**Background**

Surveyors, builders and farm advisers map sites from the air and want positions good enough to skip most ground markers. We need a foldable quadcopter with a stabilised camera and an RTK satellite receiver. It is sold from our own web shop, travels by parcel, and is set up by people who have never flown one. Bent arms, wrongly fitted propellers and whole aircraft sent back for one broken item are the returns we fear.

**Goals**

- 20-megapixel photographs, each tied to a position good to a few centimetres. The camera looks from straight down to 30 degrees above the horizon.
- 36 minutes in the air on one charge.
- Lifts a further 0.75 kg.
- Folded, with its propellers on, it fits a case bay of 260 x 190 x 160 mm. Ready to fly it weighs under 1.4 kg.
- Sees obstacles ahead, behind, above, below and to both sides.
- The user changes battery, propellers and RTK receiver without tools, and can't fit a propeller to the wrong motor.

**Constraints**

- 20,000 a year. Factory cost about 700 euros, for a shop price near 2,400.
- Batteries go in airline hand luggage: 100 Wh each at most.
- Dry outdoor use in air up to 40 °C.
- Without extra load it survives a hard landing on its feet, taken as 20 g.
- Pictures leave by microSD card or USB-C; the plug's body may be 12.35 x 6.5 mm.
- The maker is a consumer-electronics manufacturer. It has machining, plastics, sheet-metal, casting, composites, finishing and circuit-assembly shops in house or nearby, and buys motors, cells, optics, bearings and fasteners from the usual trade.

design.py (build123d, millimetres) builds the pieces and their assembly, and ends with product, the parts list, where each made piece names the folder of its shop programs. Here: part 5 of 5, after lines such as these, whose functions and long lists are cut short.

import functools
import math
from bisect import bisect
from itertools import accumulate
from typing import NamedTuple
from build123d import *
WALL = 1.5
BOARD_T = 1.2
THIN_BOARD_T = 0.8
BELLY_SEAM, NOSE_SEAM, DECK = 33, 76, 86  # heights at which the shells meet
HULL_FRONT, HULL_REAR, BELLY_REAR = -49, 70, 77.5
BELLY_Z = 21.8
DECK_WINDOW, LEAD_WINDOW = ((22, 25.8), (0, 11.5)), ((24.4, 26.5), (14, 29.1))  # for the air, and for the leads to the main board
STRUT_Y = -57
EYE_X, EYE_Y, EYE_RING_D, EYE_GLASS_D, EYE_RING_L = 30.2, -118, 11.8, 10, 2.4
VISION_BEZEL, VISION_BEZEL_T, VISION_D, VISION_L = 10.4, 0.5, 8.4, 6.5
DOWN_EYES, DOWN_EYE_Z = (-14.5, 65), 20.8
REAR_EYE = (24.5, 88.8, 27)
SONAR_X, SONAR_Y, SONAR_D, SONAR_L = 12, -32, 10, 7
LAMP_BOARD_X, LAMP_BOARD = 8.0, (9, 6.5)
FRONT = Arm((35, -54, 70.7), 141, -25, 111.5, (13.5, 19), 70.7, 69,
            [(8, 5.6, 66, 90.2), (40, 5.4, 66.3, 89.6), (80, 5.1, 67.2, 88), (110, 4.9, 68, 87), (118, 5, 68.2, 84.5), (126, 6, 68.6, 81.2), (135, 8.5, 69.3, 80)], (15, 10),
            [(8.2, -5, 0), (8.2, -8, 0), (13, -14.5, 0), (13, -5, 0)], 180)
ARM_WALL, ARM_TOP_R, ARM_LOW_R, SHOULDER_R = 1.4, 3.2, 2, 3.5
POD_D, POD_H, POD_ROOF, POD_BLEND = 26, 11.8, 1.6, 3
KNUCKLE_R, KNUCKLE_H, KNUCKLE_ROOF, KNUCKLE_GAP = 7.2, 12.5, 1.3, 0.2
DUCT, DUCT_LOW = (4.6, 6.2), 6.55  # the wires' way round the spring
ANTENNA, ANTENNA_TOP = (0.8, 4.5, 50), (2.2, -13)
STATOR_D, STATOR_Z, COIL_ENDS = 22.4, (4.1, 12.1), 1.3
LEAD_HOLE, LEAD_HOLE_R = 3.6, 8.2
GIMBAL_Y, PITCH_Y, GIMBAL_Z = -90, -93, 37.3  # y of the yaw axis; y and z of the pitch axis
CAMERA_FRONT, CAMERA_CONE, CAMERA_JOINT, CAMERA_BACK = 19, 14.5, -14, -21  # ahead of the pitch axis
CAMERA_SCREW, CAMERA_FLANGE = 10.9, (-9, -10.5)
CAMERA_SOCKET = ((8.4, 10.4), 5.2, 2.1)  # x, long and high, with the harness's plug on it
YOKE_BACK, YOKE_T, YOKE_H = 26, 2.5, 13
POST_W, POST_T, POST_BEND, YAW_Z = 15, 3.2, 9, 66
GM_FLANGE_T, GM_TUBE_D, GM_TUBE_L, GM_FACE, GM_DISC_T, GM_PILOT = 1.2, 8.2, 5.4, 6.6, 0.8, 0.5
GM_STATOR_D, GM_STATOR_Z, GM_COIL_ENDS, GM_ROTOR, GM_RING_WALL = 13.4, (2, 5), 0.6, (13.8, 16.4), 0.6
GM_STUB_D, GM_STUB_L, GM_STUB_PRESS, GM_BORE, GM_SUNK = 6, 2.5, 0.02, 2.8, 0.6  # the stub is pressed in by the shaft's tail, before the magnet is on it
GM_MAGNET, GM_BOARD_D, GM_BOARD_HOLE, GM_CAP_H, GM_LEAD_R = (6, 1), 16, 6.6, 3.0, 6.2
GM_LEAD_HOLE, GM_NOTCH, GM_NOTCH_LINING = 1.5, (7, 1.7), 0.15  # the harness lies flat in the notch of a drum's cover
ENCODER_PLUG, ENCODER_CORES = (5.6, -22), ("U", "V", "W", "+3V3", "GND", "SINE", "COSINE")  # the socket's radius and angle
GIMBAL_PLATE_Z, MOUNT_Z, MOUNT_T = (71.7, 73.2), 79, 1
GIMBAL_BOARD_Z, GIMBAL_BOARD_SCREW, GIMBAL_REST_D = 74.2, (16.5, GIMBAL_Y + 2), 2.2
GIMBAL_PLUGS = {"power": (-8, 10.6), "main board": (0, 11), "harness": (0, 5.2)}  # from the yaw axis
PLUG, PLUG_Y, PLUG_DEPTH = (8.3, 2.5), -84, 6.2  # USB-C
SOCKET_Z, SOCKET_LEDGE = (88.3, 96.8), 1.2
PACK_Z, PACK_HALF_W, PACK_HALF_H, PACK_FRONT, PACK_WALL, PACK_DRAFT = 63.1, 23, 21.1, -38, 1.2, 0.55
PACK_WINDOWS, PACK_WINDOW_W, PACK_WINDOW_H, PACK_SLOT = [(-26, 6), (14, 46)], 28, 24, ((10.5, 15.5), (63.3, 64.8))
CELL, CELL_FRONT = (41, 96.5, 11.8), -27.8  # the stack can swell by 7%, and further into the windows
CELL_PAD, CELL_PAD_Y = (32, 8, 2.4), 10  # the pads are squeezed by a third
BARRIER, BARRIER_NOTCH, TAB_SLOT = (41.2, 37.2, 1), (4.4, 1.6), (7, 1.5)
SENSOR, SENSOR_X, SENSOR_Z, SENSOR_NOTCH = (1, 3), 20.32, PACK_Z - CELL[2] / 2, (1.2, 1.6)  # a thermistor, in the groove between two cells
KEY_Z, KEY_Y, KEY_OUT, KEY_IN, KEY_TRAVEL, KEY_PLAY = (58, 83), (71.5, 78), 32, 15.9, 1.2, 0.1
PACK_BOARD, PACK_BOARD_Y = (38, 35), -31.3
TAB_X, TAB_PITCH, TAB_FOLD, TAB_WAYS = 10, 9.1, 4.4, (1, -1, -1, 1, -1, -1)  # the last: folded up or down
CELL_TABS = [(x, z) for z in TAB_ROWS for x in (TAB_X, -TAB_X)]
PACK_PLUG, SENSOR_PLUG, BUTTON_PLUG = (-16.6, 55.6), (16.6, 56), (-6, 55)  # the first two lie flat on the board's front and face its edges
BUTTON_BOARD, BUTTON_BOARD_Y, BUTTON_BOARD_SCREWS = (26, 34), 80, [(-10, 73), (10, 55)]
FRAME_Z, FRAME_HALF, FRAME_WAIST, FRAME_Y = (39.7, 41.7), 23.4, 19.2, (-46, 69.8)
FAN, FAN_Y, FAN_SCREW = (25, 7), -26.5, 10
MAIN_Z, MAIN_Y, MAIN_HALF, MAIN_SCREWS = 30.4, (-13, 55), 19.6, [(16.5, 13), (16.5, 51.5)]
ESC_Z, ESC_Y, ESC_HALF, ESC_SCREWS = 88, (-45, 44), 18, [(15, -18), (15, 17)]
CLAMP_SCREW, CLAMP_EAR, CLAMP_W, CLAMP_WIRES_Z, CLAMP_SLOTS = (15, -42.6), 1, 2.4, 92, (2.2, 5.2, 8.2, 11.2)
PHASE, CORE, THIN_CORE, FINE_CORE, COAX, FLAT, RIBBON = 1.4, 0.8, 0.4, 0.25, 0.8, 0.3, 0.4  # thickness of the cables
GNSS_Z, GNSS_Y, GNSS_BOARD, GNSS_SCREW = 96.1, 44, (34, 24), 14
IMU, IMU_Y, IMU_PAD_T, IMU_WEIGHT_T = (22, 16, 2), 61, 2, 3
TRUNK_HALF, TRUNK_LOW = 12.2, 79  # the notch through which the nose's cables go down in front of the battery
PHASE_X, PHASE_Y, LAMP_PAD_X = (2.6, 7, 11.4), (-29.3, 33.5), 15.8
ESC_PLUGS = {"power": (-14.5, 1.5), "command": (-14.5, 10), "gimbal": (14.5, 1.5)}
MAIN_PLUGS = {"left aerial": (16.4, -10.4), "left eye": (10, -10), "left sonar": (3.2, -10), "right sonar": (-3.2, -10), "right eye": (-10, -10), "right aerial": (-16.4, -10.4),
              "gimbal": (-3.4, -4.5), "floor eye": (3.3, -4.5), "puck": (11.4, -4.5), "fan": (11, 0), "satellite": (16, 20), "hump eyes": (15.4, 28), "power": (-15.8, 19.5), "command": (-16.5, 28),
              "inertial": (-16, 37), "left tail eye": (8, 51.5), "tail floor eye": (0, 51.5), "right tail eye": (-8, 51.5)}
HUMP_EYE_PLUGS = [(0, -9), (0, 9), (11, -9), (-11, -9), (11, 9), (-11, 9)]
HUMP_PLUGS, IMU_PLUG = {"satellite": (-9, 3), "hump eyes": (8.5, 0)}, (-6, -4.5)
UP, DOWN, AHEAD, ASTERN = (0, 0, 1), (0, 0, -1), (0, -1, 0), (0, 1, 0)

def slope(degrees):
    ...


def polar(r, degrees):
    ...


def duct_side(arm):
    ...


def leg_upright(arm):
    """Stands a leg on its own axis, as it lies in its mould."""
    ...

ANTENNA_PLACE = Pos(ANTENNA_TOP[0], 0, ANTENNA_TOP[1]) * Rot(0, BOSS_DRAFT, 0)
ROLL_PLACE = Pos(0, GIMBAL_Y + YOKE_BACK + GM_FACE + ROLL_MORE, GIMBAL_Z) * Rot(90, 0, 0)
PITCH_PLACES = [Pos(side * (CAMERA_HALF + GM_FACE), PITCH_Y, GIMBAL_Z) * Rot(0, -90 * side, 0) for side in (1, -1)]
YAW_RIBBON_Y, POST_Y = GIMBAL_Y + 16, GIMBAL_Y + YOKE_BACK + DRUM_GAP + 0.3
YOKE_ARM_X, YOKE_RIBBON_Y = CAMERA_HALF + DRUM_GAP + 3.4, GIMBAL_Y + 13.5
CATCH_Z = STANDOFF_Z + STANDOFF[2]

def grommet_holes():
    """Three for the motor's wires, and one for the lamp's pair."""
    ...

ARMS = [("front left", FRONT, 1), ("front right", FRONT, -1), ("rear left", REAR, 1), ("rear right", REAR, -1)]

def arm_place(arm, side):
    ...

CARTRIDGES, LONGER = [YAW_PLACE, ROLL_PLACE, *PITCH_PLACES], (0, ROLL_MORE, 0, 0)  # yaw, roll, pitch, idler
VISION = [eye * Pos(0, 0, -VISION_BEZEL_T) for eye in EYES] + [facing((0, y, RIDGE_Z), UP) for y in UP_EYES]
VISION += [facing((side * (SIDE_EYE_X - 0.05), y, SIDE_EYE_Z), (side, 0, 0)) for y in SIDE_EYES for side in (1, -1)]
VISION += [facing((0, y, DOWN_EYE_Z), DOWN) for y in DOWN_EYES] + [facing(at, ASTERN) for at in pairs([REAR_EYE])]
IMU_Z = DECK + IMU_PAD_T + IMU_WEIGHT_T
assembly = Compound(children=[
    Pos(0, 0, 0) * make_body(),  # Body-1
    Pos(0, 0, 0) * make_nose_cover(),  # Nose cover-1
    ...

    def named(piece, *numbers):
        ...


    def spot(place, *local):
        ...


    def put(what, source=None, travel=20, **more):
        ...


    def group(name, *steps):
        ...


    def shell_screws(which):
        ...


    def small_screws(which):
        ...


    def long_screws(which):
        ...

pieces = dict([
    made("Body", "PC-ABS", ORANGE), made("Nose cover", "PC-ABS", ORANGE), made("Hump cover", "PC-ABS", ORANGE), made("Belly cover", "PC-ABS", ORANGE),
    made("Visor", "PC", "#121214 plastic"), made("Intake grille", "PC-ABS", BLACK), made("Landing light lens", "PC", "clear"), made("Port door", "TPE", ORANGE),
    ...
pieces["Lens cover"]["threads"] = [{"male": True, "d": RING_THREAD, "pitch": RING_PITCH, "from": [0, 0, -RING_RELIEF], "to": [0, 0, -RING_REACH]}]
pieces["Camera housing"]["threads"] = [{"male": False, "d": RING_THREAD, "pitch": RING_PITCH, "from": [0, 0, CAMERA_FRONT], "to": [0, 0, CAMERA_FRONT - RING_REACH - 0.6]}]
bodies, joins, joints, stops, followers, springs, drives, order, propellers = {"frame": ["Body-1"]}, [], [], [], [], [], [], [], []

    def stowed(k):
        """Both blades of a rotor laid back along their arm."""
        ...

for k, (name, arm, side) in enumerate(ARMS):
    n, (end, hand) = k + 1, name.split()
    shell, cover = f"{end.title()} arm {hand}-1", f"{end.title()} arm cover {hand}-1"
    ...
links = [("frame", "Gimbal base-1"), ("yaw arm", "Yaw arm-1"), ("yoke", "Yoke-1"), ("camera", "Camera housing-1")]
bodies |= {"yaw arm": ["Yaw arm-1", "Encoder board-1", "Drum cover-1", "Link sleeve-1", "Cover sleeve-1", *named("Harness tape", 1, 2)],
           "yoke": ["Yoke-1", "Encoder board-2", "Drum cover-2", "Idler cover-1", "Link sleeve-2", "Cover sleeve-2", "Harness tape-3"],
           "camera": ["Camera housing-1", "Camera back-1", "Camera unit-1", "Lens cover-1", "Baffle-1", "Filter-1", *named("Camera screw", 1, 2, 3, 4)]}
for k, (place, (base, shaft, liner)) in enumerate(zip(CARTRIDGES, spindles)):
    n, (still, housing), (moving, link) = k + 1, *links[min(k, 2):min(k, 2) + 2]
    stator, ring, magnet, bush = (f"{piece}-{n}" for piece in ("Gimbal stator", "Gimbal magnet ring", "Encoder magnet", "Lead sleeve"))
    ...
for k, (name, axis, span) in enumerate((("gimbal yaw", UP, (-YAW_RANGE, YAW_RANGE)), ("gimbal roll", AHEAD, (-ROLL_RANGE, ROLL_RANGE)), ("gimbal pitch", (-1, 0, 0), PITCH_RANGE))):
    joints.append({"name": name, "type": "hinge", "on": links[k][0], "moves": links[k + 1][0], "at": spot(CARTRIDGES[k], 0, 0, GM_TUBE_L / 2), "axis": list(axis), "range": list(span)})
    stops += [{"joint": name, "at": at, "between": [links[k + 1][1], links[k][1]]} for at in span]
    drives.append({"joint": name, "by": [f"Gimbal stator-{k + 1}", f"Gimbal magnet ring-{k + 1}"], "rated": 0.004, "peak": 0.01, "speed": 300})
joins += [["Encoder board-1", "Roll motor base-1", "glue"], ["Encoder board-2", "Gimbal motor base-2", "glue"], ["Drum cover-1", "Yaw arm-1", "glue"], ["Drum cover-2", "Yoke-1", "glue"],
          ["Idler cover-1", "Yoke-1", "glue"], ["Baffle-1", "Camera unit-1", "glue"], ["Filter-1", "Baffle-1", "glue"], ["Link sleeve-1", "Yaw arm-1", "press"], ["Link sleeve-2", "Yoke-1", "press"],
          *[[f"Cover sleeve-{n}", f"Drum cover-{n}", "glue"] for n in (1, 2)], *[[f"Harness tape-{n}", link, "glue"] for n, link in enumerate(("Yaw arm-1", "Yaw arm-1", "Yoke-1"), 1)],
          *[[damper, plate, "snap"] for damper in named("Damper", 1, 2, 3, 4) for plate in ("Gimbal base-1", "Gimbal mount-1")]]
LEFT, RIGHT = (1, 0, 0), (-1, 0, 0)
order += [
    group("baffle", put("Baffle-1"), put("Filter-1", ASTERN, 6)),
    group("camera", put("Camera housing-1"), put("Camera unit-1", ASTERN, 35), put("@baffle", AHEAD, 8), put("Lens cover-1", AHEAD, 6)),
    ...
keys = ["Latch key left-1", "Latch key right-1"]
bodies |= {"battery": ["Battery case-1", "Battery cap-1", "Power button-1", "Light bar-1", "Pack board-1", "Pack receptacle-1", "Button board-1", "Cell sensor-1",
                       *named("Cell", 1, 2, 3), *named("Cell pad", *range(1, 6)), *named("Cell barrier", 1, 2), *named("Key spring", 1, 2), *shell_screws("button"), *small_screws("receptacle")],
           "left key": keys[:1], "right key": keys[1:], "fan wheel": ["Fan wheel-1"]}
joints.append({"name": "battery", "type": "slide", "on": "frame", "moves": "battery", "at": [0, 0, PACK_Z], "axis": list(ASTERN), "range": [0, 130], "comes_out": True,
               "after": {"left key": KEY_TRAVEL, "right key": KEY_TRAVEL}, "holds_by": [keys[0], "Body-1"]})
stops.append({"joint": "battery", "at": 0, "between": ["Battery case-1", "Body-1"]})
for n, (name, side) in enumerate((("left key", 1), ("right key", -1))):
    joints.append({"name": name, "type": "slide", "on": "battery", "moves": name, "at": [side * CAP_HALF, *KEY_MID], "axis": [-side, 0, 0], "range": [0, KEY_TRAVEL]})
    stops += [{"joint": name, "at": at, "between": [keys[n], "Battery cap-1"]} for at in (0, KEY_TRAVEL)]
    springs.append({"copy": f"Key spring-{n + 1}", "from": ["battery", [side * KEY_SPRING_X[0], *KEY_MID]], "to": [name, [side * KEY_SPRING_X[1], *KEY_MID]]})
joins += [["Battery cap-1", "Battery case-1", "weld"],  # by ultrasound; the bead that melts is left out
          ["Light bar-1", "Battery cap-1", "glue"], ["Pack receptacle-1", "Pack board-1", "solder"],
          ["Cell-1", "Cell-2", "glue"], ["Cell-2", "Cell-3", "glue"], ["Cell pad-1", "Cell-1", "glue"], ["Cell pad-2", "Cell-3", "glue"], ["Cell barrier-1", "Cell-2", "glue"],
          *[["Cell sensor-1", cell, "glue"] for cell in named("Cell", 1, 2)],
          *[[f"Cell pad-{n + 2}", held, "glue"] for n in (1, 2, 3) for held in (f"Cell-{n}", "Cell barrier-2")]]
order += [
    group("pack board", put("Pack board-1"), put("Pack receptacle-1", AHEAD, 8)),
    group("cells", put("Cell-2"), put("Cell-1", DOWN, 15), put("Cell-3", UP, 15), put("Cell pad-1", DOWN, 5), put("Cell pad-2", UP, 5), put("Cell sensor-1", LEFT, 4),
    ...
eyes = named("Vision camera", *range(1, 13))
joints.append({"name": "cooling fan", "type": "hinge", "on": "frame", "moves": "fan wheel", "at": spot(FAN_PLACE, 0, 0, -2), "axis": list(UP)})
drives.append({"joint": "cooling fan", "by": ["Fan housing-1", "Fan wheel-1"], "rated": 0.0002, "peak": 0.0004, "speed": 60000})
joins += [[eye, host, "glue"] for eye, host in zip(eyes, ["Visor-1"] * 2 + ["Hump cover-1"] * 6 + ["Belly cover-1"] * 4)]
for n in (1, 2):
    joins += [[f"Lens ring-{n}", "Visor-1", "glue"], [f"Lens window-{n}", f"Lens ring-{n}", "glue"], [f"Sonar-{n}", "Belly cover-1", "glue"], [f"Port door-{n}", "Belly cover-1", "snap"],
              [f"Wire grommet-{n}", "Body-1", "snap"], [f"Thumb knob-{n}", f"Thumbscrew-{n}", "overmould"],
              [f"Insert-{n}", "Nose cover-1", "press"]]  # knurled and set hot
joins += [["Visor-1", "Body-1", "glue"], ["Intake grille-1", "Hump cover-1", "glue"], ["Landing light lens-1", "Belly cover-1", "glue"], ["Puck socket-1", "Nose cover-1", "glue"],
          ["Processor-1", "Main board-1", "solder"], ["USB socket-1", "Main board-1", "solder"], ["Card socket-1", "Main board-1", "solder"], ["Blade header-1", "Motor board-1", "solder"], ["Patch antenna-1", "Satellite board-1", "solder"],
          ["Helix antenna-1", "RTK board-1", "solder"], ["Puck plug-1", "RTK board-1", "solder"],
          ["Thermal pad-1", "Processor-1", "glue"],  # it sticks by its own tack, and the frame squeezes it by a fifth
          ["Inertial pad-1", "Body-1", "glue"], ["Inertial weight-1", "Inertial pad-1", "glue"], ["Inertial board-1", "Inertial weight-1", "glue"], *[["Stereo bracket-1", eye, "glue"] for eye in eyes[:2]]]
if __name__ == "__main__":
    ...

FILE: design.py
    order += [
        group("motor board", put("Motor board-1"), put("Blade header-1", DOWN, 10)),
        group("inertial unit", put("Inertial weight-1"), put("Inertial board-1", UP, 5), put("Inertial pad-1", DOWN, 5)),
        group("visor", put("Visor-1"), put(eyes[:2], AHEAD, 18), put(named("Lens ring", 1, 2), AHEAD, 12), put(named("Lens window", 1, 2), AHEAD, 10)),
        group("nose", put("Nose cover-1"), put([*named("Insert", 1, 2), "Puck socket-1"], UP, 12)),
        group("satellite board", put("Satellite board-1"), put("Patch antenna-1", UP, 8)),
        group("hump", put("Hump cover-1"), put(eyes[2:4], UP, 10), put(eyes[4:8:2], LEFT, 10), put(eyes[5:8:2], RIGHT, 10), put("Intake grille-1", AHEAD, 6),
              put("@satellite board", DOWN, 20), put(shell_screws("gnss"), DOWN, 18)),
        group("main board", put("Main board-1"), put(["USB socket-1", "Card socket-1"], DOWN, 5), put("Processor-1", UP, 5), put("Thermal pad-1", UP, 5)),
        group("frame", put("Inner frame-1"), put(["Fan housing-1", "Fan wheel-1"], DOWN, 12), put(small_screws("fan"), DOWN, 12), put("@main board", DOWN, 10), put(small_screws("main board"), DOWN, 8)),
        group("belly", put("Belly cover-1"), put(eyes[8:10] + named("Sonar", 1, 2), DOWN, 10), put(eyes[10:], ASTERN, 10), put("Landing light lens-1", UP, 18), put(named("Port door", 1, 2), UP, 10)),
        group("receiver", put("RTK board-1"), put("Helix antenna-1", UP, 8), put("Puck plug-1", DOWN, 5)),
        group("puck", put("Puck dome-1"), put("@receiver", DOWN, 55), put("Puck base-1", DOWN, 15), put(named("Puck screw", 1, 2, 3), DOWN, 18)),
        group("airframe", put("Body-1"), put("@inertial unit", UP, 10), put("@motor board", UP, 25), put(shell_screws("motor board"), UP, 10),
              put("@frame", DOWN, 15), put(long_screws("frame"), DOWN, 15), put("Wire clamp-1", UP, 8), put(long_screws("clamp"), UP, 10),
              put("@front left arm", UP, 25), put("@front right arm", UP, 25), put("@rear left arm", DOWN, 25), put("@rear right arm", DOWN, 25), put(named("Wire grommet", 1, 2), UP, 6),
              put("@visor", AHEAD, 25), put("Stereo bracket-1", path=[[0, 5, 0], [0, 0, 25]]),
              put("@nose", UP, 30), put(shell_screws("nose"), DOWN, 65), put("@hump", UP, 25), put(shell_screws("hump"), DOWN, 65),
              # the gimbal is plugged while it hangs 50 under the nose, and the belly while it hangs 40 under the main board: their leads have loops for this
              put("@gimbal", DOWN, 50), put(shell_screws("mount"), DOWN, 25), put("@belly", DOWN, 40), put(small_screws("belly"), DOWN, 15)),
        put("@battery"), put("@airframe", AHEAD, 130, aside={keys[0]: [-KEY_TRAVEL, 0, 0], keys[1]: [KEY_TRAVEL, 0, 0]}),
        put("@puck", UP, 15), *[step for n in (1, 2) for step in (group(f"thumbscrew {n}", put(f"Thumbscrew-{n}"), put(f"Thumb knob-{n}", UP, 10)), put(f"@thumbscrew {n}", UP, 12))],
        *propellers]

    # ---- electrics
    # Rail     Source                                                   Volts         Amperes
    # Pack     three cells, through two 40 A fuses side by side,        9.6 to 13.2   12 in hover, 49 at most; the button switches it, and so stops all drives
    #          a switch in their plus, and four 15 A blades each way
    # 12 V     the pack, through a 3 A fuse on the motor board          as the pack   2 at most: main board and landing lights
    # 12 V     the pack, through a second 3 A fuse there                as the pack   2.7 at most: gimbal
    # 12 V     the pack, through a 0.5 A fuse there                     as the pack   0.03: arm lamps
    # 3.3 V    step-down converter on the motor board                   3.3           0.1: the two motor controllers
    # 5 V      step-down converter on the main board                    5             1: fan and puck
    # 3.3 V    step-down converter on the main board                    3.3           1.7: controller, radio, memory card, vision cameras, satellite and inertial boards
    # 0.9 V    step-down converter on the main board                    0.9           5.6: processor
    # 8 V      step-down converter on the gimbal board                  8             2.9 at most: gimbal motors and camera unit
    # Load                      Driver or input                                              Cable
    # 4 rotor motors, 11 A      six MOSFETs, a gate driver and a shunt each, motor board     three wires through the arm and round its hinge
    # 4 arm lamps               a transistor each, on the motor board                        two wires beside them
    # 2 leg aerials             radio on the main board                                      coax through the front arms
    # 3 gimbal motors, 0.9 A    a three-phase bridge each, on the gimbal board               a harness of 22 cores through the hollow shafts, and the stators' leads
    # 3 angle sensors           Hall pairs on the gimbal board and the two encoder boards    the same harness
    # Camera unit               gyroscope to the gimbal board; lane, command and shutter     the same harness, and a flat cable on to the processor
    # 12 vision cameras         a lane each to the processor; commands by two bus switches   flat cables; the hump's six by way of the satellite board
    # 2 sonars                  a bridge driver and a 60 dB amplifier, on the main board     pairs
    # Fan, landing lights       a transistor each, on the main board                         a pair; tracks
    # Card and USB-C sockets    processor                                                    tracks
    # Inertial board            controller                                                   five cores
    # Puck                      controller; its second pulse times controller and processor  six cores from the puck's socket; one takes the shutter's mark to the receiver
    # Cells' thermistor         monitor on the pack board                                    a pair, in the groove between two cells
    # Pack's bus                controller, through two transistors that part it when dead   two blades, the motor board and the command lead
    # Flat cables and sheathed leads have several cores and are drawn as one strand
    def cable(d, finish, *runs):
        """Runs are (body, corners); each corner is rounded to a little over three diameters."""
        knots = [(body, Vector(corner)) for body, corners in runs for corner in corners]
        ways = [(b - a).normalized() for (_, a), (_, b) in zip(knots, knots[1:])]
        through = [(*knots[0], ways[0])]
        for (body, corner), before, after in zip(knots[1:], ways, ways[1:]):
            reach = 3.3 * d * slope(before.get_angle(after) / 2)
            through += [(body, corner - before * reach, before), (body, corner + after * reach, after)] if reach > 0.05 else [(body, corner, after)]
        through.append((*knots[-1], ways[-1]))
        cables.append({"d": d, "finish": finish, "through": [[body, [round(v, 3) for v in at], [round(v, 4) for v in heading]] for body, at, heading in through]})

    def pair(corners):
        for colour, apart in (("red", -THIN_CORE), ("black", THIN_CORE)):
            cable(THIN_CORE, f"{colour} rubber", ("frame", [(x + 0.7 * apart, y, z) for x, y, z in corners]))

    def flipped(side, corners):
        return [(side * x, y, z) for x, y, z in corners]

    def through_arm(arm, side, start, lane, low, level, beside=0.0):
        """From start, under the motor, along the beam and into the knuckle's groove; what lies above the neck's roof comes in beside the rest."""
        r, hand, high = sum(DUCT) / 2 + beside, duct_side(arm), arm.hinge[2] + DUCT_LOW + level
        roofed = min(high, arm.hinge[2] + KNUCKLE_H - ARM_WALL - 0.6)
        aside = 1.7 + beside if roofed < high else 0
        root = [(20, aside, roofed), (r * math.sqrt(2) - aside + bool(aside) * 2.6, aside, roofed), *[(r * math.sqrt(2) - 2.4, 2.4, high)] * bool(aside), (r * slope(22.5), r, high), (0.1, r, high)]
        corners = [*start, (arm.length - 24, lane, arm.pod + low), (42, lane, arm.pod + low), *[(x, hand * y, z) for x, y, z in root]]
        return flipped(side, [spot(arm_place(arm, 1), *corner) for corner in corners])

    def past_hinge(arm, level, beside=0.0):
        """Where the wires have left the open arm's knuckle."""
        r, high = sum(DUCT) / 2 + beside, arm.hinge[2] + DUCT_LOW + level
        corners = [(-11, -r)] if arm is FRONT else [(-r * slope(12.5), r), (-r * slope(12.5) - 11 * math.cos(math.radians(25)), r - 11 * math.sin(math.radians(25)))]
        return [spot(arm_place(arm, 1), x, y, high) for x, y in corners]

    def to_motor_board(arm, level, x, d, rank, beside=0.0):
        """From the hinge, in a bight that folding takes up, through the clamp or up the channel and through its grommet, to a pad."""
        out, land, apart = past_hinge(arm, level, beside), ESC_Z + BOARD_T + d / 2, math.copysign(1.3, beside) if beside else 0
        if arm is FRONT:
            slot = CLAMP_SLOTS[rank] + 0.8 * beside
            return [*out, (slot, STRUT_Y + 1.4, out[0][2]), (slot, STRUT_Y + 3.5, CLAMP_WIRES_Z + 2.5), (slot, CLAMP_SCREW[1] - 3, CLAMP_WIRES_Z), (slot, CLAMP_SCREW[1] + 3, CLAMP_WIRES_Z),
                    (x, PHASE_Y[0] + apart - 5, CLAMP_WIRES_Z), (x, PHASE_Y[0] + apart, land)]
        (hole, y), high = grommet_holes()[rank][0], land + 1.6 + 0.7 * (3 - rank)
        y += 0.8 * beside
        return [*out, (hole + 0.4, y, out[0][2] - 6), (hole, y, 74), (hole, y, high), (x + 4.5, (y + PHASE_Y[1]) / 2, high), (x, PHASE_Y[1] + apart, land)]

    def trunk(x, lane, plug):
        """Down in front of the battery, aft beside the fan, and under the main board."""
        (px, py), y, low = MAIN_PLUGS[plug], PACK_FRONT - 6.85, MAIN_Z + BOARD_T + 1.6
        return flipped(math.copysign(1, px), [(x, HULL_FRONT - 4, TRUNK_LOW + 2.5), (x, y, TRUNK_LOW + 2.5), (x, y, low), (lane, y + 0.8, low), (lane, FAN_Y, low),
                                              (lane, MAIN_Y[0] - 5, MAIN_Z - 2), (abs(px), py - 1, MAIN_Z - 2)])

    def side_gap(y, plug, apart=0.0):
        """Through the deck's window, down the channel beside the battery and round the main board's edge."""
        (px, py), x = MAIN_PLUGS[plug], sum(LEAD_WINDOW[0]) / 2
        return flipped(math.copysign(1, px), [(x, y, ESC_Z + 3.5), (x, y, FRAME_Z[0]), (MAIN_HALF + 2.2, y, MAIN_Z - 2.2), (abs(px), py + apart, MAIN_Z - 2)])

    def under(plug, ahead):
        x, y = MAIN_PLUGS[plug]
        return [(x, y + ahead, MAIN_Z - 1.2), (x, y + ahead / 3, MAIN_Z - 1.2)]

    def bight(x, y, z):
        """A loop of spare length that lies level: out along the first x to the second y, and back along the second x."""
        return [(x[0], y[0], z), (x[0], y[1], z), (x[1], y[1], z), (x[1], y[2], z)]

    cables, lying = [], BELLY_Z + WALL + 1
    for name, arm, side in ARMS:
        body, top = f"{name} arm", 3 * (PHASE + 0.05) + CORE / 2
        for j, (colour, angle) in enumerate(zip(("black", "red", "yellow"), (-60, 180, 60))):
            (du, v), level = polar(0.85, angle), 0.75 + (PHASE + 0.05) * j
            start = [(arm.length - LEAD_HOLE_R + du, v, arm.pod + z) for z in (POD_H + STATOR_Z[0] - COIL_ENDS, 5)]
            cable(PHASE, f"{colour} rubber", (body, through_arm(arm, side, start, 1.5 * (j - 1), 5, level)), ("frame", flipped(side, to_motor_board(arm, level, PHASE_X[j], PHASE, j))))
        for colour, lane in (("white", 1), ("blue", -1)):
            start = [(arm.length + u, lane * v, arm.pod + 6.6) for u, v in ((LAMP_BOARD_X, 2.2), (-12, 2.4))]
            cable(CORE, f"{colour} rubber", (body, through_arm(arm, side, start, 0.8 * lane, 6.6, top, 0.4 * lane)), ("frame", flipped(side, to_motor_board(arm, top, LAMP_PAD_X, CORE, 3, 0.4 * lane))))
        if arm is FRONT:
            feed = Pos(arm.length, 0) * leg_upright(arm).inverse() * ANTENNA_PLACE
            start = [spot(feed, 0, 0.8, 0), (arm.length + ANTENNA_TOP[0] + 0.9, 0.8, arm.pod + 7.3)]
            cable(COAX, "grey rubber", (body, through_arm(arm, side, start, 0, 7.3, top + 0.7)),
                  ("frame", flipped(side, [*past_hinge(arm, top + 0.7), (15, STRUT_Y - 6, TRUNK_LOW + 2.5), (10, STRUT_Y - 3, TRUNK_LOW + 2.5)]) + trunk(10, 17.5, f"{name.split()[1]} aerial")))
    for hand, side in (("left", 1), ("right", -1)):
        back = EYE_Y + EYE_RING_L + VISION_BEZEL_T + VISION_L
        cable(FLAT, "#c9822e plastic", ("frame", flipped(side, [(EYE_X - 2, back, NOSE_SEAM - 1), (EYE_X - 2, -68, NOSE_SEAM - 1), (20, -58, NOSE_SEAM - 1)]) + trunk(7, 16, f"{hand} eye")))
        pair([*flipped(side, [(SONAR_X + 3.6, SONAR_Y, z) for z in (BELLY_Z + SONAR_L, MAIN_Z + 1)] + bight((16.5, 7), (-21, -2, -19), lying + 1)), *under(f"{hand} sonar", -5)])
        x, y, z = REAR_EYE
        cable(FLAT, "#c9822e plastic", ("frame", flipped(side, [(x, y - VISION_L, z), (x, y - 9, z), (14, 64, z), *bight((16, 11), (56, 38, 60), lying + 1)]) + under(f"{hand} tail eye", 5)))
    for y, plug, inward, loop in zip(DOWN_EYES, ("floor eye", "tail floor eye"), (1, -1), (((10, 14), (7, 19, 3)), ((-10, -14), (46, 34, 58)))):
        start = [(0, y, DOWN_EYE_Z + VISION_L), (0, y, MAIN_Z - 1.6), (0, y + 6 * inward, MAIN_Z - 1.6), (0, y + 8.5 * inward, lying)]
        cable(FLAT, "#c9822e plastic", ("frame", [*start, *bight(*loop, lying), *under(plug, 4)]))
    for place, (x, y) in zip(VISION[2:8], HUMP_EYE_PLUGS):
        back, level = [spot(place, 0, 0, -VISION_L - more) for more in (0, 3)], GNSS_Z - 1.2
        cable(FLAT, "#c9822e plastic", ("frame", [*back, (x, GNSS_Y + 1.7 * y, level), (x, GNSS_Y + 1.15 * y, level)]))
    for (plug, (x, y)), window in zip(HUMP_PLUGS.items(), (16, 27.8)):
        cable(RIBBON, "white plastic", ("frame", [(x, GNSS_Y + y, GNSS_Z - 1.6), (x + 7, GNSS_Y - 14, GNSS_Z - 1.6), *side_gap(window, plug)]))
    for apart in (-0.5, -0.25, 0, 0.25, 0.5):
        cable(FINE_CORE, "#c9822e plastic", ("frame", [(IMU_PLUG[0] + apart, IMU_Y + IMU_PLUG[1] - 1, IMU_Z + 2), (-17 + apart, GNSS_Y - 12, IMU_Z + 3), *side_gap(28.2 - apart, "inertial", apart)]))
    for colour, d, plug, apart, y in (("red", CORE, "power", -0.6, 15), ("black", CORE, "power", 0.6, 16.2), ("white", 1, "command", 0, 26.8)):
        cable(d, f"{colour} rubber", ("frame", [(ESC_PLUGS[plug][0], ESC_PLUGS[plug][1] + apart, ESC_Z + 3), *side_gap(y, plug, apart)]))
    fan_x, fan_y = MAIN_PLUGS["fan"]
    pair([(fan_x, FAN_Y + FAN[0] / 2 - 3, FRAME_Z[0] - 1.5 - FAN[1]), (fan_x, FAN_Y + FAN[0] / 2 - 3, MAIN_Z - 2.4), (fan_x + 0.4, fan_y - 1, MAIN_Z - 2)])  # to the first two of its plug's three ways
    cable(1, "black rubber", ("frame", [(0, PLUG_Y, SOCKET_Z[0]), (0, PLUG_Y, MOUNT_Z + 4), *trunk(4, 14.3, "puck")]))
    (x, y), over, loft_z = GIMBAL_PLUGS["main board"], GIMBAL_BOARD_Z + 2, CATCH_Z + 3.2
    cable(RIBBON, "white plastic", ("frame", [(x, GIMBAL_Y + y, over), (-3.5, GIMBAL_Y + y, over), *bight((-3.5, -12.5), (GIMBAL_Y + y, -105, -66), loft_z - 0.6), *trunk(4, 14.3, "gimbal")]))
    for colour, apart in (("red", -0.6), ("black", 0.6)):
        (x, y), (ex, ey), high = GIMBAL_PLUGS["power"], ESC_PLUGS["gimbal"], CLAMP_WIRES_Z + 1.3
        loop = bight((x + apart, 8.5 - apart), (GIMBAL_Y + y, apart - 106, STRUT_Y - 3.5), loft_z + 0.6)
        cable(CORE, f"{colour} rubber", ("frame", [(x + apart, GIMBAL_Y + y, over + 0.6), *loop, (*loop[-1][:2], over + 0.6), (ex - apart, STRUT_Y + 4, over + 0.6), (ex - apart, STRUT_Y + 6, high),
                                                  (ex - apart, ey - 10, high), (ex - apart, ey, ESC_Z + 3)]))
    # The gimbal's harness is bought ready, bound in PTFE tape, with a keyed plug on each end. It is round in each hollow shaft and flat along the links.
    # The three far plugs, 1.5 x 0.9 in section, pass the sleeves lengthwise, one after the other, and sit on the two encoder boards and the camera unit
    post, floor, skin_x, notch = POST_Y + POST_T + 0.45, YAW_Z - YOKE_T - 0.75, YOKE_ARM_X - 0.6, (GM_SUNK + GM_NOTCH[1]) / 2
    cover_y, cover_x, back = ROLL_PLACE.position.Y + notch, PITCH_PLACES[0].position.X + notch, GIMBAL_Y + YOKE_BACK - YOKE_T - 0.65
    cores = [("camera", net) for net in ("+8V", "GND", "SCL", "SDA", "LANE+", "LANE-", "COMMAND", "SHUTTER")] + [(axis, net) for axis in ("pitch", "roll") for net in ENCODER_CORES]
    packed = [polar(0.16 * math.sqrt(k + 0.5), 137.5 * k) for k in range(len(cores))]
    for (end, net), (u, v) in zip(cores, packed):
        d = THIN_CORE if net in ("U", "V", "W") or (end, net) in cores[:2] else FINE_CORE
        w, (px, py) = 0.28 * (sorted(packed).index((u, v)) - (len(cores) - 1) / 2), GIMBAL_PLUGS["harness"]
        abreast = THIN_CORE * (cores.index((end, net)) - 3.5 if end == "camera" else ENCODER_CORES.index(net) - 3)
        plug = [] if end == "camera" else [spot(CARTRIDGES[1 + (end == "pitch")] * Rot(180, 0, 0) * Rot(0, 0, ENCODER_PLUG[1]), ENCODER_PLUG[0] + abreast / 2, -2.2, THIN_BOARD_T + 0.8)]
        round_flange = [(CAMERA_SCREW + 1.3, 5), (CAMERA_SCREW + 3.2, 7.5), (CAMERA_SCREW + 3.2, 1.6 - CAMERA_FLANGE[1]), (CAMERA_SOCKET[0][1], 1.6 - CAMERA_FLANGE[1])]
        runs = [("frame", [(px + w, GIMBAL_Y + py, over - 0.4), (u, GIMBAL_Y + v, over), (u, GIMBAL_Y + v, YAW_Z + 5)]),
                ("yaw arm", [(u, GIMBAL_Y + v, floor), (w, GIMBAL_Y + 6, floor), (w, YAW_RIBBON_Y - 6, floor), (u, YAW_RIBBON_Y + v, floor), (u, YAW_RIBBON_Y + v, YAW_Z + 0.55),
                             (w, post - 5.4, YAW_Z + 0.4), (w, post, YAW_Z - 5), (w, post, GIMBAL_Z + 17), (w, cover_y, GIMBAL_Z + 12.5), (w, cover_y, GIMBAL_Z + 7.6)]),
                ("yaw arm", [(u, cover_y + 0.55, GIMBAL_Z + 3.8), (u, cover_y + 0.55, GIMBAL_Z + v), (u, cover_y - 3, GIMBAL_Z + v)]),
                ("yoke", [(x, y, GIMBAL_Z + z) for x, y, z in ((u, back, v), (6, back, 3.5 * v), (skin_x - 8.5, back, 3.5 * v), (skin_x, YOKE_RIBBON_Y + u, v), (cover_x, YOKE_RIBBON_Y + u, v),
                                                              (cover_x, PITCH_Y + 12.2, 3.5 * v), (cover_x, PITCH_Y + 7.6, 3.5 * v))]),
                ("yoke", [(cover_x + 0.55, PITCH_Y + 3.8, GIMBAL_Z + v), (cover_x + 0.55, PITCH_Y + u, GIMBAL_Z + v), (cover_x - 3, PITCH_Y + u, GIMBAL_Z + v)]),
                ("camera", [(CAMERA_SCREW + 1.3, PITCH_Y + u, GIMBAL_Z + v), *[(x, PITCH_Y + aft, GIMBAL_Z + abreast) for x, aft in round_flange]])]
        runs = runs[:{"roll": 2, "pitch": 4, "camera": 6}[end]]
        cable(d, "#1d1d20 plastic", *runs, (runs[-1][0], plug))
    for (body, _), place, more, back_of in zip(links, CARTRIDGES[:3], LONGER, (GIMBAL_BOARD_Z + THIN_BOARD_T - YAW_Z - GM_FACE, THIN_BOARD_T, THIN_BOARD_T)):
        for x, y in (polar(0.6 * THIN_CORE, 120 * j) for j in range(3)):
            cable(THIN_CORE, "copper", (body, [spot(place, x, GM_LEAD_R + y, z) for z in (GM_STATOR_Z[0] + more - GM_COIL_ENDS, -back_of)]))
    # inside the battery: the cells' tabs, the thermistor's pair, and the six cores to the button, which go round the board's edge and lie on the stack's
    front = PACK_BOARD_Y - BOARD_T
    for (x, z), fold in zip(CELL_TABS, TAB_WAYS):
        cable(0.2, "nickel", ("battery", [(x, CELL_FRONT, z), (x, front - 0.15, z), (x, front - 0.15, z + fold * TAB_FOLD)]))
    for apart in (-FINE_CORE / 2, FINE_CORE / 2):
        x, (px, pz) = SENSOR_X + apart, SENSOR_PLUG
        cable(FINE_CORE, "black rubber", ("battery", [(x, CELL_PAD_Y - SENSOR[1] / 2, SENSOR_Z), (x, PACK_BOARD_Y + 1.5, SENSOR_Z), (SENSOR_X, front - 0.9, pz + 3.2 * apart), (px + 1.5, front - 0.9, pz + 3.2 * apart)]))
    (x0, z0), (x1, z1), gap, top = PACK_PLUG, BUTTON_PLUG, CELL_FRONT - BARRIER[2] - 0.6, PACK_Z + 1.5 * CELL[2] + 0.35
    for apart in (THIN_CORE * (k - 2.5) for k in range(6)):
        edge, rim, z = x0 - 1.1 + apart, -PACK_BOARD[0] / 2 - 1.1, z0 - 2 * apart
        cable(THIN_CORE, "white plastic", ("battery", [(x0 - 1.5, front - 0.9, z), (rim, front - 0.9, z), (rim, gap, z), (edge + 1, gap, z + 1.5), (edge, gap, z0 + 10), (edge, gap, top), (edge, PACK_WINDOWS[1][1] + 3, top),
                                                      (apart, PACK_SLOT[1][0] - 2, top), (apart, BUTTON_BOARD_Y - 2.6, top), (x1 + 2 * apart, BUTTON_BOARD_Y - 2.2, z1)]))

    spin = {f"{name} propeller": 1080 for name, _, _ in ARMS}
    product = {
        "name": "Folding RTK survey quadcopter", "yearly": 20000, "balances": True, "pieces": pieces, "bodies": bodies, "joins": joins, "joints": joints, "stops": stops,
        "followers": followers, "springs": springs, "drives": drives, "cables": cables, "order": order,
        "tools": [{"on": "Camera housing-1", "at": [0, PITCH_Y - CAMERA_FRONT, GIMBAL_Z], "payload_kg": 0}, {"on": "Belly cover-1", "at": [0, 0, BELLY_Z], "payload_kg": 0.75}],
        "show": [{"light": True, "seconds": 0.3},
                 {"move": {**{joint: 720 for joint in spin}, "gimbal pitch": -90, "cooling fan": 720}, "seconds": 1.2, "steady": True},
                 {"move": {**{joint: 1440 for joint in spin}, "gimbal pitch": -30, "gimbal yaw": 60, "gimbal roll": 25, "cooling fan": 1440}, "seconds": 1.2, "steady": True},
                 {"move": {**{joint: 2160 for joint in spin}, "gimbal pitch": 0, "gimbal yaw": 0, "gimbal roll": 0, "cooling fan": 2160}, "seconds": 1.2, "steady": True},
                 {"move": {joint: angle for k in range(4) for joint, angle in stowed(k).items()}, "seconds": 0.7},
                 {"move": {f"{name} fold": abs(arm.fold) for name, arm, _ in ARMS[2:]}, "seconds": 0.9},
                 {"move": {f"{name} fold": abs(arm.fold) for name, arm, _ in ARMS[:2]}, "seconds": 0.9}],
        "spec": {"grams": 1250, "volts": 11.55, "watts": 135, "run_hours": 0.6,
                 "loads": [{"on": f"Motor base-{n}", "newtons": 6.5, "way": list(UP)} for n in (1, 3)]}}  # a rotor's full thrust
